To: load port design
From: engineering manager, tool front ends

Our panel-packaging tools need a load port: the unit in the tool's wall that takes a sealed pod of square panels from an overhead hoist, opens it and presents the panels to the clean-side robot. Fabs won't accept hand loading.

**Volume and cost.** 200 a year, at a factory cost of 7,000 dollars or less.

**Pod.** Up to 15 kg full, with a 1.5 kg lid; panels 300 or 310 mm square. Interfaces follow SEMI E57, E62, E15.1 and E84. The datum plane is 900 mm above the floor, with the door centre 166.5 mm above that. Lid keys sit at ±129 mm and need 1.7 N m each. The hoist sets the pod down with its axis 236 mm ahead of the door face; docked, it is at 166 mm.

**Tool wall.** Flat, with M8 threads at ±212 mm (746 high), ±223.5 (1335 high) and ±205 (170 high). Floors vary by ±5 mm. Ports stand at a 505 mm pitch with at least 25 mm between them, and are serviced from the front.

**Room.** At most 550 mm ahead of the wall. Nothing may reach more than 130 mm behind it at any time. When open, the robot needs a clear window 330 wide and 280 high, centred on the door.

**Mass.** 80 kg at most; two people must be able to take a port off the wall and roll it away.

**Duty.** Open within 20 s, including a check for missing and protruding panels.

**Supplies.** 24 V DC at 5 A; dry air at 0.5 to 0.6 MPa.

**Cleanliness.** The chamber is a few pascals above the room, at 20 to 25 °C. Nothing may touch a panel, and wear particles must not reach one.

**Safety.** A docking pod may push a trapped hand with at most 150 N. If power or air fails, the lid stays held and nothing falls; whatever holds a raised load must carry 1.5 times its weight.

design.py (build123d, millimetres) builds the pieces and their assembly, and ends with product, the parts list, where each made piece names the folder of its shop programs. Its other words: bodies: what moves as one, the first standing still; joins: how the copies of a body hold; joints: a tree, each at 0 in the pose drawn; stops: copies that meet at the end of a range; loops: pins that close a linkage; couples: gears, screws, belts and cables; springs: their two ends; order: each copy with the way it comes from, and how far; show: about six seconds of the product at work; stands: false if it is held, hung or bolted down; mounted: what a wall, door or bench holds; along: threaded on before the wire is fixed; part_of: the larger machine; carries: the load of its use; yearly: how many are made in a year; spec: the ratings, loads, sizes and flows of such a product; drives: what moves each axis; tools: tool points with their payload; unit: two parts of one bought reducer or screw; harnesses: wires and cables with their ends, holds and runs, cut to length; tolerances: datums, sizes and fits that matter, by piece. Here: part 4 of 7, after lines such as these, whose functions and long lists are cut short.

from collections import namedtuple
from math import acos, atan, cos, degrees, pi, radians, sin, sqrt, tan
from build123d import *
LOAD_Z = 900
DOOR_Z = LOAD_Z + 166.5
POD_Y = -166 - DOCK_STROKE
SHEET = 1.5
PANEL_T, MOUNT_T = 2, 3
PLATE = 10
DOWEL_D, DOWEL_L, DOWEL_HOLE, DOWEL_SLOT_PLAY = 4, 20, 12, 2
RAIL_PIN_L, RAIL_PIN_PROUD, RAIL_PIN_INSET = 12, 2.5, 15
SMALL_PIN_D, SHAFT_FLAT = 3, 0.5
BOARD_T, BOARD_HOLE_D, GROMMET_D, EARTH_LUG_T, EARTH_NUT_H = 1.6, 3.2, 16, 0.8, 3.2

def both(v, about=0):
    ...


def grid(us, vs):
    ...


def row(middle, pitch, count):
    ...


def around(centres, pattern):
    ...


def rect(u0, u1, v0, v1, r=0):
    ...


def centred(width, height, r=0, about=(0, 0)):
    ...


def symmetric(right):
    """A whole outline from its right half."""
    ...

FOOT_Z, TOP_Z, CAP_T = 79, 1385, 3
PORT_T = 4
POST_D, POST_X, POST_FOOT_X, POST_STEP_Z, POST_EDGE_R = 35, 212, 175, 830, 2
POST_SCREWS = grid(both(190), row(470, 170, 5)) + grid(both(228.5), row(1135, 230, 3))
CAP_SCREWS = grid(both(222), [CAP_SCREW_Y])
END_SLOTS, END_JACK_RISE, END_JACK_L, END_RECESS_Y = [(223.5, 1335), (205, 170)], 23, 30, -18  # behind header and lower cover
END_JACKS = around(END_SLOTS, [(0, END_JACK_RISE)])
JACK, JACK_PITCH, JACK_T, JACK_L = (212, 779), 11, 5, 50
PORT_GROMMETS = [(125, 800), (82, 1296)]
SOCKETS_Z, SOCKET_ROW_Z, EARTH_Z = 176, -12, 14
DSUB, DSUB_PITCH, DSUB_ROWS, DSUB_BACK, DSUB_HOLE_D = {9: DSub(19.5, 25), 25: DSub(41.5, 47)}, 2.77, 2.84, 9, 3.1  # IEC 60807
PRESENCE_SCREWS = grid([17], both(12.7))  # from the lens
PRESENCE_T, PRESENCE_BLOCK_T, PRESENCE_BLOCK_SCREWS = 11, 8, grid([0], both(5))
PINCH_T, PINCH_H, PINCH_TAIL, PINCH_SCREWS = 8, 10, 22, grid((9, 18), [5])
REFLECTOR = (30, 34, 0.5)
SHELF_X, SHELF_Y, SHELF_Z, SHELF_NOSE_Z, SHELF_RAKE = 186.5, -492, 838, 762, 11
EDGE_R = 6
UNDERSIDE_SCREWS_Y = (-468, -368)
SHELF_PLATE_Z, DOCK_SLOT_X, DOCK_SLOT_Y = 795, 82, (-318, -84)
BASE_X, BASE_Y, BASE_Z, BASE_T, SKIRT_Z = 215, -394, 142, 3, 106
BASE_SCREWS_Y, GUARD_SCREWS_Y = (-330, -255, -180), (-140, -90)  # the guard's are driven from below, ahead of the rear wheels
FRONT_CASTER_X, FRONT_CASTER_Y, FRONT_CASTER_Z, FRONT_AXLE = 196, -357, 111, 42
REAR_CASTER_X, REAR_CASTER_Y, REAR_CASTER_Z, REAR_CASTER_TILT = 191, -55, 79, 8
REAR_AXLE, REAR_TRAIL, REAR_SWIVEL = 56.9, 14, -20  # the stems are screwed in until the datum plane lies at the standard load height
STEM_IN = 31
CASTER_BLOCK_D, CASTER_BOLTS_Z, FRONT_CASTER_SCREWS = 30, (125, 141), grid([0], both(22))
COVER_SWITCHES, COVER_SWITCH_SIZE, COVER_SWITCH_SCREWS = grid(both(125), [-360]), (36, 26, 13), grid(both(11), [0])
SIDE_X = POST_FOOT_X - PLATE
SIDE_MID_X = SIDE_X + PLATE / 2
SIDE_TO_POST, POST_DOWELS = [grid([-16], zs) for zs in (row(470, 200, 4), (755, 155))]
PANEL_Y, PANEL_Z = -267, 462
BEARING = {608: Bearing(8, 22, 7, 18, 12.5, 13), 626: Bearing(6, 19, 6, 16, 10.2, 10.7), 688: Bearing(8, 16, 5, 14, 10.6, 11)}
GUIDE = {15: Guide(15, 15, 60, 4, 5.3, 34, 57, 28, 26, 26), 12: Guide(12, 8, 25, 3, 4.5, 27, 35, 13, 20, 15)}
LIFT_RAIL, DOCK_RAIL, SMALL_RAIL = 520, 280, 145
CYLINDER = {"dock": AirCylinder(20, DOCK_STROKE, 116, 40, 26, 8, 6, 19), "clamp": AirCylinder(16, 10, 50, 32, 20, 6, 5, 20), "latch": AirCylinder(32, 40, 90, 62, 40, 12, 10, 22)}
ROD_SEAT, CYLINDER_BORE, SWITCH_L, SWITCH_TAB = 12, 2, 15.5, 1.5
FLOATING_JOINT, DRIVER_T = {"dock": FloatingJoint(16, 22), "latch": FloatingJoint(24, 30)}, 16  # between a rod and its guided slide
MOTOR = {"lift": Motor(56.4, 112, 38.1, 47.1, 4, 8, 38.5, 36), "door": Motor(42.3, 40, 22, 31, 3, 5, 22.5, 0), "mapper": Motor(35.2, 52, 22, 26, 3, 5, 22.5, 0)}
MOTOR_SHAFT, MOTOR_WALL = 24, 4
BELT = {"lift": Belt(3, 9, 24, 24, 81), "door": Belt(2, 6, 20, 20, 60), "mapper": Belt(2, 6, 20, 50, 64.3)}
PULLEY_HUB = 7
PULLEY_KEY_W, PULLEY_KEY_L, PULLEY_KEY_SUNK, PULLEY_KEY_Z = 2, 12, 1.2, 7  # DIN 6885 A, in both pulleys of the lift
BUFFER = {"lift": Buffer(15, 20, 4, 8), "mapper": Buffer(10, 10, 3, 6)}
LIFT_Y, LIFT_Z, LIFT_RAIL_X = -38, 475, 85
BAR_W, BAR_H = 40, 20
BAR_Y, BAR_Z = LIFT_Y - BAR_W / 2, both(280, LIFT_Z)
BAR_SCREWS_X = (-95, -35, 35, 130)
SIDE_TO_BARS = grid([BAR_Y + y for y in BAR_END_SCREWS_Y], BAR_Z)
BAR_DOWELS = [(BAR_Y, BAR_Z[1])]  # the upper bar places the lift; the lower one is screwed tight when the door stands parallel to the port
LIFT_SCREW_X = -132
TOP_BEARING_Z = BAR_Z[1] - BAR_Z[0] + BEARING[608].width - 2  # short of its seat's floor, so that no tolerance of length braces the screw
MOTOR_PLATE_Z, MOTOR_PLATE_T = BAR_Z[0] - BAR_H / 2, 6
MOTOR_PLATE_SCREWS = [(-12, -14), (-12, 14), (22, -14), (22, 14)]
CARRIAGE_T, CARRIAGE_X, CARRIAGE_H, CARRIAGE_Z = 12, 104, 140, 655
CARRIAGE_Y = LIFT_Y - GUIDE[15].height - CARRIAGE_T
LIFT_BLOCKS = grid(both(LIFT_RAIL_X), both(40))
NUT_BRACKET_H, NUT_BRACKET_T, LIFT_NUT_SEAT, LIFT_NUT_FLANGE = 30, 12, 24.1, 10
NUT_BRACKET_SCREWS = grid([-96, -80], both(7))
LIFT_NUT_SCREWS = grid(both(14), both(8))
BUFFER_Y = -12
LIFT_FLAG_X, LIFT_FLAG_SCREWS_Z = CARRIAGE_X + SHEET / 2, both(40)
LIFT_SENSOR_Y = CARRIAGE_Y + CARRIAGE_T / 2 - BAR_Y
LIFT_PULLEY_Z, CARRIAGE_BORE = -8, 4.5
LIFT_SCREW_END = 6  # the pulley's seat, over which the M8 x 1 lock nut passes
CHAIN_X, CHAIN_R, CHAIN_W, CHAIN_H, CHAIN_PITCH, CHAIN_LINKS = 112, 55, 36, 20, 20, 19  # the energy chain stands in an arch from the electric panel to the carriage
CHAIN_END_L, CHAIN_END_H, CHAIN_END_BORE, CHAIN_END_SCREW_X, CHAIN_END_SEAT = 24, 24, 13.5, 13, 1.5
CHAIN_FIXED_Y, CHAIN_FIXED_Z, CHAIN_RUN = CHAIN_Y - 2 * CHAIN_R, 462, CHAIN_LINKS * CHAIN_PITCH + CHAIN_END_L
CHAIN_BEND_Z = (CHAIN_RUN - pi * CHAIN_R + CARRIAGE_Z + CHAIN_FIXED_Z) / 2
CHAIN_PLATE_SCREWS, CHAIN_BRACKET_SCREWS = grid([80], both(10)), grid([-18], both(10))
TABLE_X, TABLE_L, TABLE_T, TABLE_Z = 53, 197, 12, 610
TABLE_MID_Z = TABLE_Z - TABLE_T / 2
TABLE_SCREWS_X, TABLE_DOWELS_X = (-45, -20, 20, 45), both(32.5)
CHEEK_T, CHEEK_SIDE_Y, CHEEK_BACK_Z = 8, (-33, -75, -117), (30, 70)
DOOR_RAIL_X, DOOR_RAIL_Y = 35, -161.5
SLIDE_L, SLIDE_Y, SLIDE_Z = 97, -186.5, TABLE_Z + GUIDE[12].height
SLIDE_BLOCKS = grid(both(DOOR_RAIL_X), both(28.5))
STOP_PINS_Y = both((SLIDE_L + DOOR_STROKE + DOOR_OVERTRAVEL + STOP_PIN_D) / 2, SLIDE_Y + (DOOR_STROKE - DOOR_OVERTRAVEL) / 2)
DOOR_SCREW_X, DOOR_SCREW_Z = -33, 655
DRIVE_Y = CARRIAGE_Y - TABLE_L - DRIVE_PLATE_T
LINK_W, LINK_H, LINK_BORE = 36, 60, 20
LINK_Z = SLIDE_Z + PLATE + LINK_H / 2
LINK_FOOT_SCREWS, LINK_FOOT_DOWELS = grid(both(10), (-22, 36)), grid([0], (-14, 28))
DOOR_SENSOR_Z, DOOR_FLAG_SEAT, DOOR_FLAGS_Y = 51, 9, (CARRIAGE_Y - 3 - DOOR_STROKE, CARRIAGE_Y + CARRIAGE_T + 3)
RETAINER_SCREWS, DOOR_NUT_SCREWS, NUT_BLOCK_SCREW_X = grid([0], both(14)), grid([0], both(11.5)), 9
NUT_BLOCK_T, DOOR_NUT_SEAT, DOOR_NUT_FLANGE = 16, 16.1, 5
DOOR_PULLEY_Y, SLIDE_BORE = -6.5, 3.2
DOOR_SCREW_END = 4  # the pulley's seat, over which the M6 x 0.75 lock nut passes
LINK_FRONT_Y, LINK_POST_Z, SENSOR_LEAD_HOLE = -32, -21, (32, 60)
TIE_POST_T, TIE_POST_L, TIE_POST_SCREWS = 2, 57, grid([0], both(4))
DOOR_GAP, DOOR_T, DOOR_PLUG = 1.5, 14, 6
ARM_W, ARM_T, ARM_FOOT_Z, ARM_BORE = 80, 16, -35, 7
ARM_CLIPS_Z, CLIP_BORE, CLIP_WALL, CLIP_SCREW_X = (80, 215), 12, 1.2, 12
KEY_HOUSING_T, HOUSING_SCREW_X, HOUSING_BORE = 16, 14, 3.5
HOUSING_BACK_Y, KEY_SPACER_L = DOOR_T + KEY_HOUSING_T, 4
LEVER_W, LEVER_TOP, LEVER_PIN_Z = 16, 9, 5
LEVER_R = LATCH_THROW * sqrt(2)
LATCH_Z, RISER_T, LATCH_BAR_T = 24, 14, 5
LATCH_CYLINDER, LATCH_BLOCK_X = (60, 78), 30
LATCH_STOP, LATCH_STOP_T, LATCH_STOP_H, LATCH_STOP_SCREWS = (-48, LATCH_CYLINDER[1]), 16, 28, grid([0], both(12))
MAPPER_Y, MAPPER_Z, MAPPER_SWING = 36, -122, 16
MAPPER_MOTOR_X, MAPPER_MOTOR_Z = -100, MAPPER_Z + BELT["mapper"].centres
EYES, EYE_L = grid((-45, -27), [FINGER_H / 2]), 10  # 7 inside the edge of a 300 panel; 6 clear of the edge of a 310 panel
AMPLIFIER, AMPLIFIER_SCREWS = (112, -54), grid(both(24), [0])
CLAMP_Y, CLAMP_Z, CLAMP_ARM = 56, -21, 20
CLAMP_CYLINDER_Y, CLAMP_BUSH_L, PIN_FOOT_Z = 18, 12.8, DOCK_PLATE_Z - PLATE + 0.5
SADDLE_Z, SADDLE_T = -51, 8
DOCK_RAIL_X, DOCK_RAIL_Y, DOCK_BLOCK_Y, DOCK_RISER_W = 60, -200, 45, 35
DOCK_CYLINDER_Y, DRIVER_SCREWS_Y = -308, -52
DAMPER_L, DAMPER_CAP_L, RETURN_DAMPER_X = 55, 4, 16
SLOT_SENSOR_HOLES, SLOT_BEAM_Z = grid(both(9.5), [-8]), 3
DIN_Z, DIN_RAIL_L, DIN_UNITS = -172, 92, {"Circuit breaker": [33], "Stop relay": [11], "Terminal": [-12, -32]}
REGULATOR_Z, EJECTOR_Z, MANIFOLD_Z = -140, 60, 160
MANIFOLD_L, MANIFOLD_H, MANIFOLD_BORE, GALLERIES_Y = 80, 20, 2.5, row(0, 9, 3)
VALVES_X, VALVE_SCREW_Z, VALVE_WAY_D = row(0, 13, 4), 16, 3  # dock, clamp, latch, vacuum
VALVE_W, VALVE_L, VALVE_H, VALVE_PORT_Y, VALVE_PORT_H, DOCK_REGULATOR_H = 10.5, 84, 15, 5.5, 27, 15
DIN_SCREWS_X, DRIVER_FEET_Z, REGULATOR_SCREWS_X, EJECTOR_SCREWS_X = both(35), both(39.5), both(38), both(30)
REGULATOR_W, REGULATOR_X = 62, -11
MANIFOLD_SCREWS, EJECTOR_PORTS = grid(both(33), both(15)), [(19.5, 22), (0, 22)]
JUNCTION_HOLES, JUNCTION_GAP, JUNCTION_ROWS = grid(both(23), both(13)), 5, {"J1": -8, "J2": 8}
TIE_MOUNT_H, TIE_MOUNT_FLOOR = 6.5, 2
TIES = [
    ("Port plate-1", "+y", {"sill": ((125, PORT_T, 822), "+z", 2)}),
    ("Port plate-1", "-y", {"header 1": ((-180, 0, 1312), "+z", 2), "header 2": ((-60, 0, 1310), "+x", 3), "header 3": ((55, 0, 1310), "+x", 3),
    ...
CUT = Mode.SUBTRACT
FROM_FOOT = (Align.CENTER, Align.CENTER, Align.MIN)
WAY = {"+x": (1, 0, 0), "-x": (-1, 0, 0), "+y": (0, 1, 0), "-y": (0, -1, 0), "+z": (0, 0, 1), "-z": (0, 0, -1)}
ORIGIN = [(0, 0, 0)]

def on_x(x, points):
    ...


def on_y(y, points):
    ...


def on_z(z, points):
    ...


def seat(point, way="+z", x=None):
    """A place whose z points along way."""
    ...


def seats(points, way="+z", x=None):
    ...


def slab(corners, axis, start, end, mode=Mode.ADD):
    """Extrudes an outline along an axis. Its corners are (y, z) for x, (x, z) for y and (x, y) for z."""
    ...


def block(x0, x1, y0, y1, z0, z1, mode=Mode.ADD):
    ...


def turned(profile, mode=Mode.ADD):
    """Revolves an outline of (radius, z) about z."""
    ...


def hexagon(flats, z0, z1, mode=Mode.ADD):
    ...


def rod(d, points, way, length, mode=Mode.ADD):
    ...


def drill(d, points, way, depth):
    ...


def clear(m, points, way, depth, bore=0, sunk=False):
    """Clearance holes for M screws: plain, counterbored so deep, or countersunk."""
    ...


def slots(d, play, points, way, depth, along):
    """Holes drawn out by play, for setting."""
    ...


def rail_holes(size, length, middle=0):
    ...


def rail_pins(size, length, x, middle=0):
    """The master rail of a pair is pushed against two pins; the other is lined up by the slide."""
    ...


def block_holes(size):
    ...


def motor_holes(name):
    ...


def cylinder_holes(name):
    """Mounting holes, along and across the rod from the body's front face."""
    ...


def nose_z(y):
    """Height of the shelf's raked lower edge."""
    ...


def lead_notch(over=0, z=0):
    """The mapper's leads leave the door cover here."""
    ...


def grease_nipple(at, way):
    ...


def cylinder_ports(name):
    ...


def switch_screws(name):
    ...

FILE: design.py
def make_energy_chain():
    side_t, bar_t, gap = 3, 2, 10
    fixed_z, moving_z = [z + CHAIN_END_L / 2 - CHAIN_BEND_Z for z in (CHAIN_FIXED_Z, CARRIAGE_Z)]
    room_w, in_bend = CHAIN_W - 2 * side_t, round(pi * CHAIN_R / CHAIN_PITCH)
    with BuildPart() as p:
        for width, height, mode in ((CHAIN_W, CHAIN_H, Mode.ADD), (room_w, CHAIN_H - 2 * bar_t, CUT)):
            inner, outer = both(height / 2, CHAIN_R)
            slab([(-outer, fixed_z), (-outer, outer, outer), (outer, outer, outer), (outer, moving_z),
                  (inner, moving_z), (inner, inner, inner), (-inner, inner, inner), (-inner, fixed_z)], "x", *both(width / 2), mode)
        with Locations(*[Rot(-180 * k / in_bend, 0, 0) * Pos(0, -CHAIN_R, 0) for k in range(in_bend)],
                       *[Pos(0, -CHAIN_R, z) for z in range(-CHAIN_PITCH, round(fixed_z) + gap, -CHAIN_PITCH)]):
            Box(room_w, CHAIN_H + 2, gap, mode=CUT)  # between the cross bars, which snap open
    return p.part


def make_cylinder_switch():
    with BuildPart() as p:
        slab(rect(-2.3, 2.3, 0, 4, 0.8), "x", -SWITCH_L, 2.5)
        block(-2.5, 2.5, -3, 3, SWITCH_TAB, 4, CUT)
        drill(2.7, ORIGIN, "+z", SWITCH_TAB)
    return p.part


def make_tie_saddle():
    """The bundle lies along x in its cradle; the tie passes under its two bridges, over the screw's head."""
    recess_d, cradle_d = 6.2, 5.6
    with BuildPart() as p:
        slab(rect(-7, 7, -5, 5, 1.5), "z", 0, TIE_MOUNT_H)
        block(-2.5, 2.5, -5, 5, 4.2, 5.5, CUT)
        drill(recess_d, [(0, 0, TIE_MOUNT_FLOOR)], "+z", TIE_MOUNT_H)
        drill(cradle_d, [(-7, 0, TIE_MOUNT_H)], "+x", 14)
        drill(3.2, ORIGIN, "+z", TIE_MOUNT_FLOOR)
    return p.part


def make_edge_grommet():
    wall, lip = 0.8, 2
    with BuildPart() as p:
        slab(lead_notch(), "x", -SHEET, 0)
        for x in (-SHEET - wall, 0):
            slab(lead_notch(lip), "x", x, x + wall)
        slab(lead_notch(-wall), "x", -SHEET - wall, wall, CUT)
    return p.part


def make_snap_bushing():
    with BuildPart() as p:
        turned([(6.5, 1.5), (9.5, 1.5), (9.5, 0), (7.95, 0), (7.95, -PORT_T), (8.4, -PORT_T), (7.75, -PORT_T - 2.5), (6.5, -PORT_T - 2.5)])
    return p.part


def make_silencer():
    with BuildPart() as p:
        turned([(0, -3.5), (2.5, -3.5), (2.5, 0), (4, 0), (4, 4), (3, 14), (0, 14)])
        drill(2.5, [(0, 0, -3.5)], "+z", 15)
    return p.part


def make_motor_case(name):
    side, length, pilot, _, m, shaft, _, brake = MOTOR[name]
    bell, half = 9, side / 2
    with BuildPart() as p:
        for corner, z in ((3, (-bell, 0)), (6, (brake + bell - length, -bell)), (3, (-length, brake + bell - length))):  # front bell, stator, rear bell with the brake
            slab(symmetric([(half - corner, -half), (half, corner - half), (half, half - corner), (half - corner, half)]), "z", *z)
        rod(pilot, ORIGIN, "+z", 1.6)
        drill(shaft + 0.1, [(0, 0, 1.6)], "-z", 21.6)
        drill(m, on_z(0, motor_holes(name)), "-z", m + 3)
    return p.part


def keyway(d, z):
    slots(PULLEY_KEY_W, PULLEY_KEY_L - PULLEY_KEY_W, [(d / 2, 0, z)], "-x", PULLEY_KEY_SUNK, "+z")


def make_motor_shaft(name, keyed=False):
    d = MOTOR[name].shaft
    with BuildPart() as p:
        rod(d, [(0, 0, -20)], "+z", MOTOR_SHAFT + 20)
        if keyed:
            keyway(d, PULLEY_KEY_Z - LIFT_PULLEY_Z)
        else:
            block(d / 2 - SHAFT_FLAT, d, -d, d, 5, MOTOR_SHAFT, CUT)
    return p.part


def pulley_r(pitch, teeth):
    return teeth * pitch / (2 * pi) - pitch / 8


def make_pulley(belt, teeth, bore, keyed=False):
    pitch, width = BELT[belt][:2]
    r, start, end = pulley_r(pitch, teeth), PULLEY_HUB + 1, PULLEY_HUB + width + 2
    hub = bore / 2 + 5
    with BuildPart() as p:
        turned([(bore / 2, 0), (hub, 0), (hub, start - 1), (r + 2, start - 1), (r + 2, start), (r, start), (r, end), (r + 2, end), (r + 2, end + 1), (bore / 2, end + 1)])
        with Locations((0, 0, start)), PolarLocations(r - pitch / 10, teeth):
            Cylinder(0.28 * pitch, end - start, align=FROM_FOOT, mode=CUT)
        drill(3, [(0, 0, PULLEY_HUB / 2)], "+x", hub)
        if keyed:
            block(0, (bore + PULLEY_KEY_W) / 2, *both(PULLEY_KEY_W / 2), 0, end + 1, CUT)
    return p.part


def make_belt(name):
    """From the load's pulley along x to the motor's."""
    pitch, width, motor_teeth, load_teeth, centres = BELT[name]
    with BuildPart() as p:
        for grow, mode in ((0.4 * pitch, Mode.ADD), (0, CUT)):
            a, b = pulley_r(pitch, load_teeth) + grow, pulley_r(pitch, motor_teeth) + grow
            wrap = degrees(acos((a - b) / centres))
            with BuildSketch(Plane.XY.offset(PULLEY_HUB + 1.5)):
                with BuildLine():
                    load, motor = CenterArc((0, 0), a, wrap, 360 - 2 * wrap), CenterArc((centres, 0), b, -wrap, 2 * wrap)
                    Line(load @ 1, motor @ 0)
                    Line(motor @ 1, load @ 0)
                make_face()
            extrude(amount=width, mode=mode)
    return p.part


def make_lift_screw():
    """The fixed end steps down from ball track to journal and thread, and again to the pulley's seat."""
    track, journal, end, shoulder, top = 6, BEARING[608].bore / 2, LIFT_SCREW_END / 2, 2 * BEARING[608].width, TOP_BEARING_Z
    with BuildPart() as p:
        turned([(0, -27), (end, -27), (end, LIFT_PULLEY_Z), (journal, LIFT_PULLEY_Z), (journal, shoulder), (track, shoulder), (track, top), (journal, top), (journal, top + 9), (0, top + 9)])
        keyway(LIFT_SCREW_END, LIFT_PULLEY_Z - PULLEY_KEY_Z)
    return p.part


def make_lift_nut():
    with BuildPart() as p:
        turned([(6.05, -LIFT_NUT_FLANGE), (20.5, -LIFT_NUT_FLANGE), (20.5, 0), (12, 0), (12, NUT_BRACKET_H), (6.05, NUT_BRACKET_H)])
        block(-21, 21, -15, 15, -LIFT_NUT_FLANGE, NUT_BRACKET_H, Mode.INTERSECT)
        clear(4, on_z(0, LIFT_NUT_SCREWS), "-z", LIFT_NUT_FLANGE)
        grease_nipple((0, -15, -LIFT_NUT_FLANGE / 2), "-y")
    return p.part


def make_door_screw():
    """The fixed end steps down from its collar to journal and thread, and again to the pulley's seat."""
    track, collar, journal, end, shoulder = 4, 4.75, BEARING[626].bore / 2, DOOR_SCREW_END / 2, 2 * BEARING[626].width
    with BuildPart() as p:
        turned([(0, -22), (end, -22), (end, DOOR_PULLEY_Y), (journal, DOOR_PULLEY_Y), (journal, shoulder), (collar, shoulder), (collar, shoulder + 4), (track, shoulder + 4), (track, 172), (0, 172)])
        block(end - SHAFT_FLAT, end, -end, end, -22, DOOR_PULLEY_Y - 0.5, CUT)
    return p.part


def make_door_nut():
    with BuildPart() as p:
        turned([(4.05, -DOOR_NUT_FLANGE), (15, -DOOR_NUT_FLANGE), (15, 0), (8, 0), (8, NUT_BLOCK_T), (4.05, NUT_BLOCK_T)])
        block(-9, 9, -15, 15, -DOOR_NUT_FLANGE, NUT_BLOCK_T, Mode.INTERSECT)
        clear(3, on_z(0, DOOR_NUT_SCREWS), "-z", DOOR_NUT_FLANGE)
    return p.part


def make_buffer(name):
    (diameter, height, m, stud_l), edge_r = BUFFER[name], 2
    with BuildPart() as p:
        turned([(0, -stud_l), (m / 2, -stud_l), (m / 2, 0), (diameter / 2, 0), (diameter / 2, height, edge_r), (0, height)])
    return p.part


def make_damper():
    with BuildPart() as p:
        turned([(0, 0), (3.3, 0), (3.3, -DAMPER_CAP_L), (4, -DAMPER_CAP_L), (4, -DAMPER_L), (0, -DAMPER_L)])
    return p.part


def make_cam_follower():
    with BuildPart() as p:
        turned([(0, -6), (1.5, -6), (1.5, 0), (3.5, 0), (3.5, 1), (5, 1), (5, 8), (0, 8)])
        hexagon(2, 6, 8, CUT)
    return p.part


def make_slot_sensor():
    with BuildPart() as p:
        slab(symmetric([(13, -11.5), (13, -4.5), (6.5, -4.5), (6.5, 3), (3, 3), (3, -4)]), "z", 0, 6)
        drill(3.2, on_z(0, SLOT_SENSOR_HOLES), "+z", 6)
    return p.part


def make_barrel_sensor():
    with BuildPart() as p:
        rod(5, ORIGIN, "+z", 17)
        hexagon(7, 17, 20)
    return p.part


def make_presence_sensor():
    """It looks along -y from the origin."""
    with BuildPart() as p:
        slab(rect(0, 20, -15.5, 15.5, 1), "x", *both(PRESENCE_T / 2))
        drill(3.2, on_x(-PRESENCE_T / 2, PRESENCE_SCREWS), "+x", PRESENCE_T)
    return p.part


def make_pinch_sensor():
    """It looks along -z from the origin."""
    with BuildPart() as p:
        slab(rect(-4, PINCH_TAIL, 0, PINCH_H, 1), "x", *both(PINCH_T / 2))
        drill(3.2, on_x(-PINCH_T / 2, PINCH_SCREWS), "+x", PINCH_T)
    return p.part


def make_reflector():
    with BuildPart() as p:
        Box(*REFLECTOR, align=FROM_FOOT)
    return p.part


def make_cover_switch():
    with BuildPart() as p:
        slab(centred(*COVER_SWITCH_SIZE[:2], 2), "z", 0, COVER_SWITCH_SIZE[2])
        clear(3, on_z(0, COVER_SWITCH_SCREWS), "+z", COVER_SWITCH_SIZE[2])
    return p.part


def make_cover_magnet():
    with BuildPart() as p:
        slab(centred(COVER_SWITCH_SIZE[0], 10, 2), "z", 0, 6)
    return p.part


def make_beam_sensor():
    with BuildPart() as p:
        block(-19, 19, -5, 5, 0, 4.5)
        block(-10, 10, -6, 6, 0, 12)
        drill(3.2, on_z(0, grid(both(15), [0])), "+z", 4.5)
    return p.part


def make_beam_amplifier():
    with BuildPart() as p:
        slab(rect(-35, 35, -16, 16, 2), "z", 0, 10)
        clear(3, on_z(0, AMPLIFIER_SCREWS), "+z", 10)
    return p.part


def make_mapper_eye():
    with BuildPart() as p:
        rod(2.95, ORIGIN, "+z", EYE_L)
    return p.part


def make_button():
    with BuildPart() as p:
        turned([(0, -28), (9, -28), (9, -12), (11, -12), (11, 0), (14.5, 0), (14.5, 2.5, 1), (11.5, 2.5), (11.5, 2), (11, 2), (11, 2.8), (0, 2.8)])
    return p.part


def make_front_fork():
    with BuildPart() as p:
        block(-14, 14, -28, 28, -2, 0)
        for x in (-13, 11):
            slab([(-20, -2), (20, -2), (5, -FRONT_AXLE - 6, 5), (-5, -FRONT_AXLE - 6, 5)], "x", x, x + 2)
        rod(6, [(-13, 0, -FRONT_AXLE)], "+x", 26)
        rod(9, [(-14.5, 0, -FRONT_AXLE), (13, 0, -FRONT_AXLE)], "+x", 1.5)
        clear(5, on_z(0, FRONT_CASTER_SCREWS), "-z", 2)
    return p.part


def make_front_wheel():
    with BuildPart() as p:
        turned([(3.05, -10.8), (7, -10.8), (7, -8), (14, -8), (14, -10), (22, -10, 5), (22, 10, 5), (14, 10), (14, 8), (7, 8), (7, 10.8), (3.05, 10.8)])
    return p.part


def make_rear_stem():
    with BuildPart() as p:
        turned([(0, STEM_IN), (5, STEM_IN), (5, -34), (7, -34), (7, -36), (4, -36), (4, -55), (0, -55)])
    return p.part


def make_rear_hood():
    axle = (REAR_TRAIL, -REAR_AXLE)
    with BuildPart() as p:
        rod(38, on_x(-7, [axle]), "+x", 14)
        turned([(0, -36), (7.4, -36), (7.4, -65, 5), (0, -65)])
        drill(6.1, on_x(-7, [axle]), "+x", 14)
        slab(around([axle], [(12, 10), (14, 23), (20, 23), (21, 12), (33, 2), (31, -1), (16, 4)]), "x", -6, 6)  # brake pedal
        drill(8.1, [(0, 0, -36)], "-z", 19)
    return p.part


def make_rear_wheel():
    with BuildPart() as p:
        turned([(0, 0), (3, 0), (3, 7.6), (20, 7.6, 1), (20, 20, 4), (0, 20)])
        mirror(about=Plane.XY)
    return p.part


def make_hub_cap():
    with BuildPart() as p:
        turned([(0, 20), (11, 20), (11, 22.5, 2), (0, 22.5)])
    return p.part


def make_stepper_driver():
    with BuildPart() as p:
        block(-10.5, 10.5, -43, 43, 0, 3)
        block(-10.5, 10.5, -35, 35, 3, 45)
        for z in row(24, 6, 6):  # cooling fins
            block(7, 10.5, -35, 35, *both(2, z), CUT)
        clear(3, on_z(0, grid([0], DRIVER_FEET_Z)), "+z", 3)
    return p.part


def make_din_rail():
    with BuildPart() as p:
        slab(symmetric([(13.5, 0), (13.5, 6.5), (17.5, 6.5), (17.5, 7.5), (12.5, 7.5), (12.5, 1)]), "x", *both(DIN_RAIL_L / 2))
        clear(4, on_z(0, grid(DIN_SCREWS_X, [0])), "+z", 1)
    return p.part


def make_din_unit(width, height, depth, toggle=False):
    with BuildPart() as p:
        slab(symmetric([(height / 2, 4), (height / 2, 0.7 * depth), (height / 4, 0.7 * depth), (height / 4, depth)]), "x", *both(width / 2))
        slab(symmetric([(16, 4), (16, 6.5), (17.5, 6.5), (17.5, 7.5)]), "x", *both(width / 2), CUT)
        drill(6, on_z(0.7 * depth, grid([0], both(3 * height / 8))), "-z", 4)  # to the terminals' screws
        if toggle:
            slab([(-3, depth), (5, depth), (11, depth + 6), (8, depth + 8)], "x", *both(width / 2 - 3))
    return p.part


def make_regulator():
    with BuildPart() as p:
        block(-44, 44, -15, 15, 0, 2)
        block(*both(REGULATOR_W / 2), -18, 18, 2, 45)
        rod(32, [(REGULATOR_X, -18, 25)], "-y", 62)
        rod(28, [(REGULATOR_X, 18, 25)], "+y", 48)
        block(*both(14, REGULATOR_X), -14, 14, 45, 58)  # pressure switch
        rod(18, [(20, 18, 25)], "+y", 8)
        block(16, 24, 26, 38, 10, 40)  # knob of the shut-off valve, with its eye for a padlock
        drill(6, [(16, 32, 34)], "+x", 8)
        drill(6, [(-REGULATOR_W / 2, 0, 25)], "+x", REGULATOR_W)
        clear(4, on_z(0, grid(REGULATOR_SCREWS_X, [0])), "+z", 2)
    return p.part


def make_valve(outlets):
    """Supply and exhausts come through its gasket from the manifold; the hoses go in on top."""
    ports = grid([0], both(VALVE_PORT_Y)[:outlets])
    with BuildPart() as p:
        Box(VALVE_W, VALVE_L, VALVE_H, align=FROM_FOOT)
        rod(9, on_z(VALVE_H, ports), "+z", VALVE_PORT_H - VALVE_H)
        drill(4, on_z(VALVE_PORT_H, ports), "-z", 11)
        drill(VALVE_WAY_D, on_z(0, grid([0], GALLERIES_Y)), "+z", 4)
        clear(2.5, on_z(0, grid([0], both(VALVE_SCREW_Z))), "+z", VALVE_H)
    return p.part


def make_dock_regulator():
    """Lies between manifold and valve, and lowers that valve's supply."""
    with BuildPart() as p:
        Box(VALVE_W, VALVE_L, DOCK_REGULATOR_H, align=FROM_FOOT)
        rod(8, [(0, -VALVE_L / 2, DOCK_REGULATOR_H / 2)], "-y", 12)  # setting screw under its sealed cap
        drill(VALVE_WAY_D, on_z(0, grid([0], GALLERIES_Y)), "+z", DOCK_REGULATOR_H)
        clear(2.5, on_z(0, grid([0], both(VALVE_SCREW_Z))), "+z", DOCK_REGULATOR_H)
    return p.part


def make_ejector():
    with BuildPart() as p:
        slab(rect(-40, 40, -20, 35, 2), "z", 0, 13)
        rod(9, on_z(13, EJECTOR_PORTS), "+z", 6)
        drill(4, on_z(19, EJECTOR_PORTS), "-z", 11)
        clear(3, on_z(0, grid(EJECTOR_SCREWS_X, [0])), "+z", 13)
    return p.part


def make_bulkhead(bore, through):
    with BuildPart() as p:
        hexagon(17, 0, 4)
        rod(12, [(0, 0, -16)], "+z", 30)
        drill(bore, [(0, 0, 14)], "-z", 30 if through else 9)
    return p.part


def make_dsub(pins):
    width, spacing = DSUB[pins]
    with BuildPart() as p:
        slab(rect(*both(spacing / 2 + 3), -6.3, 6.3, 1), "z", 0, 1)
        slab(rect(*both(width / 2 - 1), -4.5, 4.5, 2), "z", -DSUB_BACK, 7)
        drill(DSUB_HOLE_D, on_z(0, grid(both(spacing / 2), [0])), "+z", 1)
    return p.part


def make_socket_post():
    flats, height, stud_l, plug_screw_d = 4.75, 5, 6, 2.85
    with BuildPart() as p:
        hexagon(flats, 0, height)
        rod(3, ORIGIN, "-z", stud_l)
        drill(plug_screw_d, [(0, 0, height)], "-z", depth=4)
    return p.part


# ================================================================ Where each copy sits, in the order of assembly
PLACES, BODIES, JOINS, SCREWS, HOLDS = {}, {"frame": []}, [], {}, {}
SCREW_STANDARD = {"Cap": "ISO4762", "Sunk": "ISO10642", "Pan": "ISO7045", "Set": "ISO4026"}


def place(piece, body, at):
    PLACES.setdefault(piece, []).append(at)
    BODIES.setdefault(body, []).append(f"{piece}-{len(PLACES[piece])}")
    return BODIES[body][-1]


def step(names, way, travel):
    return {"put": names, "from": [round(v, 5) for v in WAY.get(way, way)], "travel": travel}


def outward(at):
    return tuple(round(v, 5) for v in at.z_axis.direction)


def fit(piece, body, places, way=None, travel=40, join=None):
    """Steps that bring copies in from way, or else along their own z. join: the copy they are fast to, and how."""
    by_way = {}
    for at in places if isinstance(places, list) else [places]:
        name = place(piece, body, at)
        by_way.setdefault(way or outward(at), []).append(name)
        if join:
            JOINS.append([name, *join])
    return [step(names, w, travel) for w, names in by_way.items()]


def screw(kind, m, length, body, points, way, frame=Location(), room=8):
    """Set screws without a lock nut, and all other screws on bodies that move, go in with medium threadlocker."""
    piece = f"{kind} screw M{m}x{length}"
    SCREWS[piece] = {"bought": f"{SCREW_STANDARD[kind]} M{m}x{length}", "finish": "stainless steel"}
    return fit(piece, body, [frame * at for at in seats(points, way)], travel=length + room)


def dowels(body, points, way, tight_in, frame=Location(), piece="Dowel"):
    """Driven in from way, until half of each lies on either side of the points. tight_in: the copy that grips them."""
    (put,) = fit(piece, body, [frame * at * Pos(0, 0, -DOWEL_L / 2) for at in seats(points, way)], travel=DOWEL_L + 8)
    JOINS.extend([name, tight_in, "press"] for name in put["put"])
    return put


def side_dowels(points, tight_in=None):
    """Tight in the copy named, or else in the side plates, and a slip fit in the other; a puller draws them from outside, and lift or shelf plate comes out."""
    return [dowels("frame", on_x(side * SIDE_X, points), way, tight_in or f"Side plate-{n}", piece="Pull dowel") for n, (side, way) in enumerate(SIDES, 1)]


def earth_screws(body, length, points, way, frame):
    return screw("Pan", 4, length, body, [Vector(p) + Vector(WAY[way]) * EARTH_LUG_T for p in points], way, frame)


def unit(parts, at, way=None, travel=40):
    """The fixed and the moving part of a bought unit, as (piece, body)."""
    return step([place(piece, body, at) for piece, body in parts], way or outward(at), travel)


def bearing(number, housing, shaft, at, way):
    """housing and shaft are (copy, body); the copy is None where the ring is a sliding fit."""
    put = unit([(f"Bearing {number} outer", housing[1]), (f"Bearing {number} inner", shaft[1])], at, way, 45)
    JOINS.extend([ring, copy, "press"] for ring, (copy, _) in zip(put["put"], (housing, shaft)) if copy)
    return put


def motor(name, body, at):
    return unit([(f"{name.title()} motor case", body), (f"{name.title()} motor shaft", f"{name} motor")], at, tuple(-v for v in outward(at)))


def pulley(piece, body, bore, at, travel=25, keyed=False):
    """Its set screw bears on the shaft's flat, or on the key."""
    key = fit("Pulley key", body, at * seat((bore / 2 - PULLEY_KEY_SUNK, 0, PULLEY_KEY_Z), "+x", "+z"), travel=5) if keyed else []
    tip = bore / 2 + (PULLEY_KEY_W - PULLEY_KEY_SUNK if keyed else -SHAFT_FLAT)
    return key + fit(piece, body, at, travel=travel) + screw("Set", 3, 5, body, [(tip + 5, 0, PULLEY_HUB / 2)], "+x", at)


def belt(name, body, at):
    return {"put": [place(f"{name.title()} belt", body, at)], "in_place": "wound"}  # endless: slipped over its pulleys with the motor slid in, then tensioned


def cylinder(name, body, moving, at, hose_ways, valve="Speed valve"):
    """A cylinder with its speed valves and end switches, the lock nut on its rod, and the floating joint if it drives a guided slide."""
    *_, width, height, _, m, _ = CYLINDER[name]
    return [unit([(f"{name.title()} cylinder body", body), (f"{name.title()} cylinder rod", moving)], at),
            *fit(valve, body, [at * seat(port, "+y", way) for port, way in zip(on_y(width / 2, cylinder_ports(name)), hose_ways)], travel=6),
            *fit("Cylinder switch", body, [at * s for s in seats(on_y(-width / 2, switch_screws(name)), "-y")], travel=6),
            *screw("Cap", 2.5, 5, body, on_y(-width / 2 - SWITCH_TAB, switch_screws(name)), "-y", at),
            *fit(f"Thin nut M{m}", moving, at * seat((ROD_SEAT - m / 2, 0, height / 2), "+x"), travel=20),
            *(fit(f"{name.title()} floating joint", moving, at * seat((ROD_SEAT, 0, height / 2), "+x"), travel=20) if name in FLOATING_JOINT else [])]


def cylinder_screws(name, body, at, length):
    return screw("Cap", 4, length, body, on_z(CYLINDER[name].height - CYLINDER_BORE, cylinder_holes(name)), "+z", at)


def rail_screws(size, rail, body, places, length):
    guide = GUIDE[size]
    return [s for at in places for s in screw("Cap", guide.screw, length, body, on_z(guide.rail_h - guide.bore, grid([0], rail_holes(size, rail))), "+z", at)]


def datum_pins(size, rail, body, at, plate):
    return fit("Rail pin", body, [at * Pos(x, y, RAIL_PIN_PROUD - RAIL_PIN_L) for x, y in rail_pins(size, rail, 0)], travel=RAIL_PIN_L, join=(plate, "press"))


def group(name, steps, way=None, travel=0, path=None):
    return [{"group": name, "steps": steps}, {"put": ["@" + name], "path": path} if path else step(["@" + name], way, travel)]


SIDES = ((-1, "-x"), (1, "+x"))
DOCK, DOOR = Pos(0, POD_Y, LOAD_Z), Pos(0, 0, DOOR_Z)
HOOK = DOCK * Pos(0, CLAMP_Y, CLAMP_Z)
MAPPER = DOOR * Pos(0, MAPPER_Y, MAPPER_Z)
SOCKETS = Pos(0, PORT_T + PANEL_T, SOCKETS_Z)
CARRIAGE = Pos(0, CARRIAGE_Y, CARRIAGE_Z)
SLIDE = Pos(0, SLIDE_Y, SLIDE_Z)
LIFT_DRIVE, DOOR_DRIVE = Pos(LIFT_SCREW_X, BAR_Y, MOTOR_PLATE_Z), Pos(DOOR_SCREW_X, DRIVE_Y, DOOR_SCREW_Z)
LIFT_NUT = Pos(LIFT_SCREW_X, BAR_Y, CARRIAGE_Z - NUT_BRACKET_H / 2)
DOOR_NUT = seat((DOOR_SCREW_X, SLIDE_Y - NUT_BLOCK_T / 2, DOOR_SCREW_Z), "+y")
ELECTRIC, AIR = seat((SIDE_X - MOUNT_T, PANEL_Y, PANEL_Z), "-x", "-y"), seat((MOUNT_T - SIDE_X, PANEL_Y, PANEL_Z), "+x")
MANIFOLD = AIR * Pos(0, MANIFOLD_Z, 0)
UNDERSIDE = Pos(0, UNDERSIDE_SCREWS_Y[0], nose_z(UNDERSIDE_SCREWS_Y[0])) * Rot(-SHELF_RAKE, 0, 0)
DOCK_CYLINDER = seat((0, DOCK_CYLINDER_Y, SHELF_PLATE_Z), "+z", "+y")
CLAMP_CYLINDER = DOCK * seat((0, CLAMP_CYLINDER_Y, SADDLE_Z), "+z", "+y")
LATCH_CYLINDER_AT = DOOR * seat((LATCH_CYLINDER[0], DOOR_T, LATCH_CYLINDER[1]), "+y", "-x")
MAPPER_MOTOR = DOOR * Pos(MAPPER_MOTOR_X, MAPPER_Y, MAPPER_MOTOR_Z)
LIFT_RAILS = seats(on_y(LIFT_Y, grid(both(LIFT_RAIL_X), [LIFT_Z])), "-y")
DOOR_RAILS = seats(on_z(TABLE_Z, grid(both(DOOR_RAIL_X), [DOOR_RAIL_Y])))
DOCK_RAILS = seats(on_z(SHELF_PLATE_Z, grid(both(DOCK_RAIL_X), [DOCK_RAIL_Y])))
LATCH_RAIL = DOOR * seat((0, DOOR_T + RISER_T, LATCH_Z), "+y", "+z")
LATCH_STOP_AT = DOOR * seat(*on_y(DOOR_T, [LATCH_STOP]), "+y")
FRONT_CASTERS = [Pos(x, FRONT_CASTER_Y, FRONT_CASTER_Z) for x in both(FRONT_CASTER_X)]
REAR_STEMS = [Pos(x, REAR_CASTER_Y, REAR_CASTER_Z) * Rot(-REAR_CASTER_TILT, 0, 0) for x in both(REAR_CASTER_X)]
REAR_HOODS = [at * Rot(0, 0, REAR_SWIVEL) for at in REAR_STEMS]
REAR_AXLES = [[at * seat((0, REAR_TRAIL, -REAR_AXLE), way) for _, way in SIDES] for at in REAR_HOODS]


def slot_sensor(body, at):
    return fit("Slot sensor", body, at, travel=15) + screw("Pan", 3, 10, body, on_z(6, SLOT_SENSOR_HOLES), "+z", at)


def barrel_sensors(body, places, face):
    """Each is screwed in with its lock nut on; face: how far from the sensor's nose the nut bears."""
    return [s for at in places for s in group(f"barrel sensor {len(PLACES.get('Barrel sensor', [])) + 1}",
                                              fit("Barrel sensor", body, at) + fit("Sensor nut", body, at * seat((0, 0, face + 2.5), "-z")), outward(at), 25)]


def where(copy):
    piece, _, n = copy.rpartition("-")
    return PLACES[piece][int(n) - 1]


def point(frame, *at):
    return [round(v, 2) for v in (frame * Pos(*at)).position]


def hold(name, copy, at, along, how="tie", **more):
    """A cable tie on that copy, or the grip by a clip; at and along are in its piece's coordinates."""
    HOLDS[name] = {how: copy, "at": point(where(copy), *at), "along": outward(where(copy) * seat(at, along)), **more}


def tie_saddles(body, *carriers):
    steps = []
    for carrier, look, ties in TIES:
        if carrier in carriers:
            (saddles,) = fit("Tie saddle", body, [where(carrier) * seat(at, look, along) for at, along, _ in ties.values()], travel=8)
            steps += [saddles, *screw("Pan", 3, 6, body, [Vector(at) + Vector(WAY[look]) * TIE_MOUNT_FLOOR for at, _, _ in ties.values()], look, where(carrier))]
            for (name, (_, _, d)), saddle in zip(ties.items(), saddles["put"]):
                hold(name, saddle, (0, 0, TIE_MOUNT_H + d / 2), "+x")
    return steps


def tie_post(name, body, at, bundle_z):
    steps = fit("Tie post", body, at, travel=8) + screw("Pan", 3, 8, body, on_z(TIE_POST_T, TIE_POST_SCREWS), "+z", at)
    hold(name, steps[0]["put"][0], (0, TIE_POST_L, bundle_z), "+y")
    return steps


def chain_end(name, body, at):
    steps = fit("Chain end", body, at, travel=20) + screw("Cap", 4, 25, body, on_z(CHAIN_END_H - CHAIN_END_SEAT, grid(both(CHAIN_END_SCREW_X), [0])), "+z", at)
    hold(name, steps[0]["put"][0], (0, 0, CHAIN_END_H / 2), "+y", "by")
    return steps

def arm_clips():
    (clips,) = fit("Cable clip", "door", [where("Door arm-1") * seat((0, ARM_T, z), "+y", "+z") for z in ARM_CLIPS_Z], travel=20)
    for n, clip in enumerate(clips["put"], 1):
        hold(f"arm {n}", clip, (0, 0, CLIP_BORE / 2 + CLIP_WALL), "+x", "by", after=clip)
    return [clips, *screw("Pan", 3, 8, "door", on_y(ARM_T + 2 * CLIP_WALL, grid([CLIP_SCREW_X], ARM_CLIPS_Z)), "+y", where("Door arm-1"))]


def junction(body, at):
    return [*fit("Board spacer", body, [at * Pos(hole) for hole in JUNCTION_HOLES]), *fit("Junction board", body, at * Pos(0, 0, JUNCTION_GAP)),
            *screw("Pan", 3, 12, body, on_z(JUNCTION_GAP + BOARD_T, JUNCTION_HOLES), "+z", at)]


def frame_steps():
    return [
        {"put": [place("Port plate", "frame", Location())]},
        *fit("Post right", "frame", Location(), "-y"),
        *fit("Post left", "frame", Location(), "-y"),
        *screw("Sunk", 4, 12, "frame", on_y(PORT_T, POST_SCREWS), "+y"),
        *fit("Top cap", "frame", Pos(0, 0, TOP_Z)),
        *screw("Sunk", 3, 10, "frame", on_z(TOP_Z + CAP_T, CAP_SCREWS), "+z"),
        *fit("Jack plate", "frame", seats(on_y(-POST_D, grid(both(JACK[0]), [JACK[1]])), "-y")),
        *screw("Cap", 4, 12, "frame", on_y(-POST_D - JACK_T, grid(both(JACK[0]), both(JACK_PITCH, JACK[1]))), "-y"),
        *fit("Jack screw", "frame", seats(on_y(-JACK_L, symmetric([JACK])), "-y"), travel=60),
        *screw("Set", 5, END_JACK_L, "frame", on_y(-END_JACK_L, symmetric(END_JACKS)), "-y"),
        *fit("Thin nut M5", "frame", seats(on_y(-POST_D - JACK_T, symmetric([JACK])) + on_y(END_RECESS_Y, symmetric(END_JACKS)), "-y")),
        *fit("Side plate", "frame", [Pos(x, 0, 0) for x in both(SIDE_MID_X)], "-y"),
        dowels("frame", on_x(-POST_FOOT_X, POST_DOWELS), "+x", "Post left-1", piece="Pull dowel"),
        dowels("frame", on_x(POST_FOOT_X, POST_DOWELS), "-x", "Post right-1", piece="Pull dowel"),
        *[s for side, way in SIDES for s in screw("Cap", 6, 20, "frame", on_x(-side * SIDE_X, SIDE_TO_POST), way)],
        *fit("Snap bushing", "frame", seats(on_y(PORT_T, PORT_GROMMETS), "+y"), travel=12, join=("Port plate-1", "snap")),
        *tie_saddles("frame", "Port plate-1"),
    ]


def base_steps():
    corner = (BASE_X - EDGE_R, BASE_Y + EDGE_R, BASE_Z)
    steps = [
        *group("base", [
            *fit("Base", "frame", Location()),
            *fit("Base corner", "frame", [Pos(corner), Pos(-corner[0], *corner[1:]) * Rot(0, 0, -90)], join=("Base-1", "weld")),  # TIG
            *fit("Caster pad", "frame", FRONT_CASTERS, "-z", join=("Base-1", "weld")),
        ], "-z", 80),
        *screw("Cap", 5, 12, "frame", on_z(BASE_Z - BASE_T, grid(both(SIDE_MID_X), BASE_SCREWS_Y)), "-z"),
        *tie_saddles("frame", "Base-1"),
        *fit("Cover switch", "frame", [seat((x, y, BASE_Z), "+z", (-x, 0, 0)) for x, y in COVER_SWITCHES]),
        *screw("Pan", 3, 16, "frame", on_z(BASE_Z + COVER_SWITCH_SIZE[2], around(COVER_SWITCHES, COVER_SWITCH_SCREWS)), "+z"),
        *fit("Caster block", "frame", REAR_STEMS, "-z", 70),
        *screw("Cap", 6, 40, "frame", on_y(-POST_D - CASTER_BLOCK_D, grid(both(REAR_CASTER_X), CASTER_BOLTS_Z)), "-y"),
    ]
    for n, (front, stem, hood, axle) in enumerate(zip(FRONT_CASTERS, REAR_STEMS, REAR_HOODS, REAR_AXLES), 1):
        steps += [
            step([place("Front caster fork", "frame", front), place("Front caster wheel", f"front wheel {n}", front * seat((0, 0, -FRONT_AXLE), "+x"))], "-z", 30),
            *screw("Cap", 5, 10, "frame", on_z(-2, FRONT_CASTER_SCREWS), "-z", front),
            *group(f"rear caster {n}", [
                step([place("Rear caster stem", "frame", stem), place("Rear caster hood", f"swivel {n}", hood),
                      place("Rear caster wheel", f"rear wheel {n}", axle[1]), *[place("Rear caster cap", f"rear wheel {n}", at) for at in axle]], "-z", 30),
                *fit("Caster nut", "frame", stem * Pos(0, 0, -8.4)),
            ], tuple(-v for v in outward(stem)), 25),
        ]
    return steps


def door_slide_steps():
    motor_at, screw_end = (BELT["door"].centres, 0), ("Door ball screw-1", "door screw")
    return [
        *fit("Carriage", "lift", CARRIAGE, "-y"),
        *fit("Lift table", "lift", Pos(0, CARRIAGE_Y, TABLE_Z), "-y"),
        dowels("lift", on_y(CARRIAGE_Y, grid(TABLE_DOWELS_X, [TABLE_MID_Z])), "+y", "Lift table-1"),
        *screw("Cap", 5, 20, "lift", on_y(CARRIAGE_Y + CARRIAGE_T, grid(TABLE_SCREWS_X, [TABLE_MID_Z])), "+y"),
        *fit("Table cheek", "lift", [Pos(x, CARRIAGE_Y, TABLE_MID_Z) for x in both(TABLE_X + CHEEK_T / 2)], "-z", 100),
        *screw("Cap", 4, 20, "lift", on_y(CARRIAGE_Y + CARRIAGE_T, grid(both(TABLE_X + CHEEK_T / 2), [TABLE_MID_Z + z for z in CHEEK_BACK_Z])), "+y"),
        *[s for side, way in SIDES for s in screw("Cap", 4, 16, "lift", [(side * (TABLE_X + CHEEK_T), CARRIAGE_Y + y, TABLE_MID_Z) for y in CHEEK_SIDE_Y], way)],
        *datum_pins(12, SMALL_RAIL, "lift", DOOR_RAILS[1], "Lift table-1"),
        *fit("Small rail", "lift", DOOR_RAILS),
        *rail_screws(12, SMALL_RAIL, "lift", DOOR_RAILS, 10),
        *fit("Small guide block", "door", [Pos(x, SLIDE_Y + y, TABLE_Z) for x, y in SLIDE_BLOCKS], "-y", 140),
        *group("door link", [
            *fit("Door slide", "door", SLIDE),
            *fit("Door link", "door", Pos(0, SLIDE_Y, LINK_Z)),
            dowels("door", on_z(PLATE, LINK_FOOT_DOWELS), "-z", "Door link-1", frame=SLIDE),
            *screw("Cap", 5, 20, "door", on_z(0, LINK_FOOT_SCREWS), "-z", SLIDE),
            *tie_post("link", "door", seat((0, SLIDE_Y + LINK_FRONT_Y, LINK_Z + LINK_POST_Z), "-y"), -6),
            *fit("Door nut block", "door", Pos(DOOR_SCREW_X, SLIDE_Y, DOOR_SCREW_Z)),
            *screw("Sunk", 4, 16, "door", on_z(0, grid(both(NUT_BLOCK_SCREW_X, DOOR_SCREW_X), [0])), "-z", SLIDE),
        ], "-y", 300),
        *screw("Cap", 3, 10, "door", on_z(PLATE - SLIDE_BORE, around(SLIDE_BLOCKS, block_holes(12))), "+z", SLIDE),
        *fit("Stop pin", "lift", [Pos(0, y, TABLE_Z - TABLE_T) for y in STOP_PINS_Y], "-z", join=("Lift table-1", "press")),
        *fit("Door flag", "door", [Pos(0, y, LINK_Z + LINK_H / 2 - DOOR_FLAG_SEAT) for y in DOOR_FLAGS_Y], join=("Door link-1", "press")),
        *slot_sensor("lift", CARRIAGE * seat((0, 0, DOOR_SENSOR_Z), "-y", "-x")),
        *slot_sensor("lift", CARRIAGE * seat((0, CARRIAGE_T, DOOR_SENSOR_Z), "+y")),
        step([place("Door ball screw", "door screw", DOOR_DRIVE * seat((0, 0, 0), "+y")), place("Door ball nut", "door", DOOR_NUT)], "-y", 170),
        *screw("Cap", 3, 12, "door", on_z(-DOOR_NUT_FLANGE, DOOR_NUT_SCREWS), "-z", DOOR_NUT),
        *group("door drive", [
            *fit("Door drive plate", "lift", DOOR_DRIVE, "-y"),
            motor("door", "lift", DOOR_DRIVE * seat((motor_at[0], MOTOR_WALL, 0), "-y")),
            *screw("Cap", 3, 8, "lift", on_y(0, around([motor_at], motor_holes("door"))), "-y", DOOR_DRIVE),
        ], "-y", 80),
        *screw("Cap", 5, 25, "lift", on_y(DRIVE_Y, grid(TABLE_SCREWS_X, [TABLE_MID_Z])), "-y"),
        *[bearing(626, ("Door drive plate-1", "lift"), screw_end, DOOR_DRIVE * seat((0, y, 0), "+y"), "-y") for y in (BEARING[626].width, 0)],
        *fit("Door screw lock nut", "door screw", DOOR_DRIVE * seat((0, 0, 0), "-y")),
        *fit("Bearing retainer", "lift", DOOR_DRIVE * seat((0, 0, 0), "-y")),
        *screw("Cap", 3, 8, "lift", on_y(-PANEL_T, RETAINER_SCREWS), "-y", DOOR_DRIVE),
        *pulley("Door screw pulley", "door screw", DOOR_SCREW_END, DOOR_DRIVE * seat((0, DOOR_PULLEY_Y, 0), "-y")),
        *pulley("Motor pulley", "door motor", 5, DOOR_DRIVE * seat((motor_at[0], DOOR_PULLEY_Y, 0), "-y")),
        belt("door", "lift", DOOR_DRIVE * seat((0, DOOR_PULLEY_Y, 0), "-y")),
        *fit("Lift flag", "lift", CARRIAGE * seat((CARRIAGE_X, CARRIAGE_T / 2, 0), "+x")),
        *screw("Pan", 3, 6, "lift", on_x(CARRIAGE_X + SHEET, grid([CARRIAGE_T / 2], LIFT_FLAG_SCREWS_Z)), "+x", CARRIAGE),
        *tie_saddles("lift", "Carriage-1", "Table cheek-2"),
        *fit("Chain plate", "lift", CARRIAGE, "-y"),
        *screw("Cap", 4, 10, "lift", on_y(-MOUNT_T, CHAIN_PLATE_SCREWS), "-y", CARRIAGE),
        *chain_end("carriage", "lift", CARRIAGE * seat((CHAIN_X, -MOUNT_T, 0), "-y")),
    ]


def cross_bar_steps(z, side):
    way, face = ("+z" if side > 0 else "-z"), z + side * BAR_H / 2
    return [
        *fit("Cross bar", "frame", Pos(0, BAR_Y, z), "-y"),
        *fit("Lift buffer", "frame", seat((0, BAR_Y + BUFFER_Y, face), way)),
        *slot_sensor("frame", seat((LIFT_FLAG_X, BAR_Y + LIFT_SENSOR_Y, face), way, (-side, 0, 0))),
    ]


def lift_steps():
    motor_at, screw_end = (0, -BELT["lift"].centres), ("Lift ball screw-1", "lift screw")
    return [
        *group("lift", [
            *fit("Lift plate", "frame", Pos(0, LIFT_Y, LIFT_Z), "-y"),
            *datum_pins(15, LIFT_RAIL, "frame", LIFT_RAILS[1], "Lift plate-1"),
            *fit("Lift rail", "frame", LIFT_RAILS),
            *rail_screws(15, LIFT_RAIL, "frame", LIFT_RAILS, 16),
            *fit("Lift guide block", "lift", seats(on_y(LIFT_Y, around([(0, CARRIAGE_Z)], LIFT_BLOCKS)), "-y"), "+z", 180),
            *cross_bar_steps(BAR_Z[0], 1),
            *screw("Cap", 6, 20, "frame", on_y(LIFT_Y + PLATE, grid(BAR_SCREWS_X, BAR_Z[:1])), "+y"),
            *group("carriage", door_slide_steps(), "-y", 100),
            *screw("Cap", 4, 12, "lift", on_y(CARRIAGE_BORE, around(LIFT_BLOCKS, block_holes(15))), "-y", CARRIAGE),
            *group("lift screw", [
                step([place("Lift ball screw", "lift screw", LIFT_DRIVE), place("Lift ball nut", "lift", LIFT_NUT)], "+z", 40),
                *fit("Nut bracket", "lift", Pos(LIFT_SCREW_X, BAR_Y, CARRIAGE_Z), travel=130),
                *screw("Cap", 4, 20, "lift", on_z(-LIFT_NUT_FLANGE, LIFT_NUT_SCREWS), "-z", LIFT_NUT),
            ], "+z", 620),
            *screw("Cap", 5, 20, "lift", on_y(-NUT_BRACKET_T, NUT_BRACKET_SCREWS), "-y", CARRIAGE),
            *[bearing(608, ("Cross bar-1", "frame"), screw_end, LIFT_DRIVE * Pos(0, 0, z), "-z") for z in (BEARING[608].width, 0)],
            *fit("Lift screw lock nut", "lift screw", LIFT_DRIVE * seat((0, 0, 0), "-z")),
            bearing(608, ("Cross bar-2", "frame"), screw_end, LIFT_DRIVE * Pos(0, 0, TOP_BEARING_Z), "+z"),
            *group("upper cross bar", cross_bar_steps(BAR_Z[1], -1), "+z", 60),
            *screw("Cap", 6, 20, "frame", on_y(LIFT_Y + PLATE, grid(BAR_SCREWS_X, BAR_Z[1:])), "+y"),
            *fit("Lift motor plate", "frame", LIFT_DRIVE, "-z"),
            *screw("Cap", 4, 16, "frame", on_z(-MOTOR_PLATE_T, MOTOR_PLATE_SCREWS), "-z", LIFT_DRIVE),
            motor("lift", "frame", LIFT_DRIVE * seat((*motor_at, 0), "-z")),
            *screw("Cap", 4, 12, "frame", on_z(-MOTOR_PLATE_T, around([motor_at], motor_holes("lift"))), "-z", LIFT_DRIVE),
            *pulley("Lift screw pulley", "lift screw", LIFT_SCREW_END, LIFT_DRIVE * seat((0, 0, LIFT_PULLEY_Z), "-z"), keyed=True),
            *pulley("Lift pulley", "lift motor", MOTOR["lift"].shaft, LIFT_DRIVE * seat((*motor_at, LIFT_PULLEY_Z), "-z"), keyed=True),
            belt("lift", "frame", LIFT_DRIVE * seat((0, 0, LIFT_PULLEY_Z), "-z", "-y")),
        ], "-y", 520),
        *side_dowels(BAR_DOWELS),
        *[s for side, way in SIDES for s in screw("Cap", 5, 20, "frame", on_x(side * POST_FOOT_X, SIDE_TO_BARS), way)],
        *tie_saddles("frame", "Side plate-1", "Side plate-2"),
    ]


def key_steps(n, x):
    """On the bench the key stands on its collar, and a sleeve presses each bearing on by its inner ring: no force passes the balls."""
    body, key = f"key {n}", f"Latch key-{n}"
    foot, lever = DOOR * seat((x, DOOR_T, 0), "+y"), DOOR * seat((x, HOUSING_BACK_Y, 0), "+y", (1, 0, 1))
    return [
        *group(f"key bearings {n}", [
            *fit("Latch key", body, DOOR * seat((x, 0, 0), "-y"), "+y"),
            bearing(688, (None, "door"), (key, body), foot, "+y"),
            *fit("Bearing spacer", body, foot * Pos(0, 0, BEARING[688].width)),
            bearing(688, (None, "door"), (key, body), foot * Pos(0, 0, BEARING[688].width + KEY_SPACER_L), "+y"),
        ], "+y", 30),
        *fit("Key housing", "door", foot),
        *screw("Cap", 4, 20, "door", on_y(HOUSING_BACK_Y - HOUSING_BORE, grid(both(HOUSING_SCREW_X, x), [0])), "+y", DOOR),
        *fit("Key lever", body, lever),
        *fit("Lever pin", body, lever * seat((0, -LEVER_W / 2, LEVER_PIN_Z), "+y"), travel=20, join=(f"Key lever-{n}", "press")),
        *fit("Cam follower", body, lever * Pos(LEVER_R, 0, LEVER_TOP)),
    ]
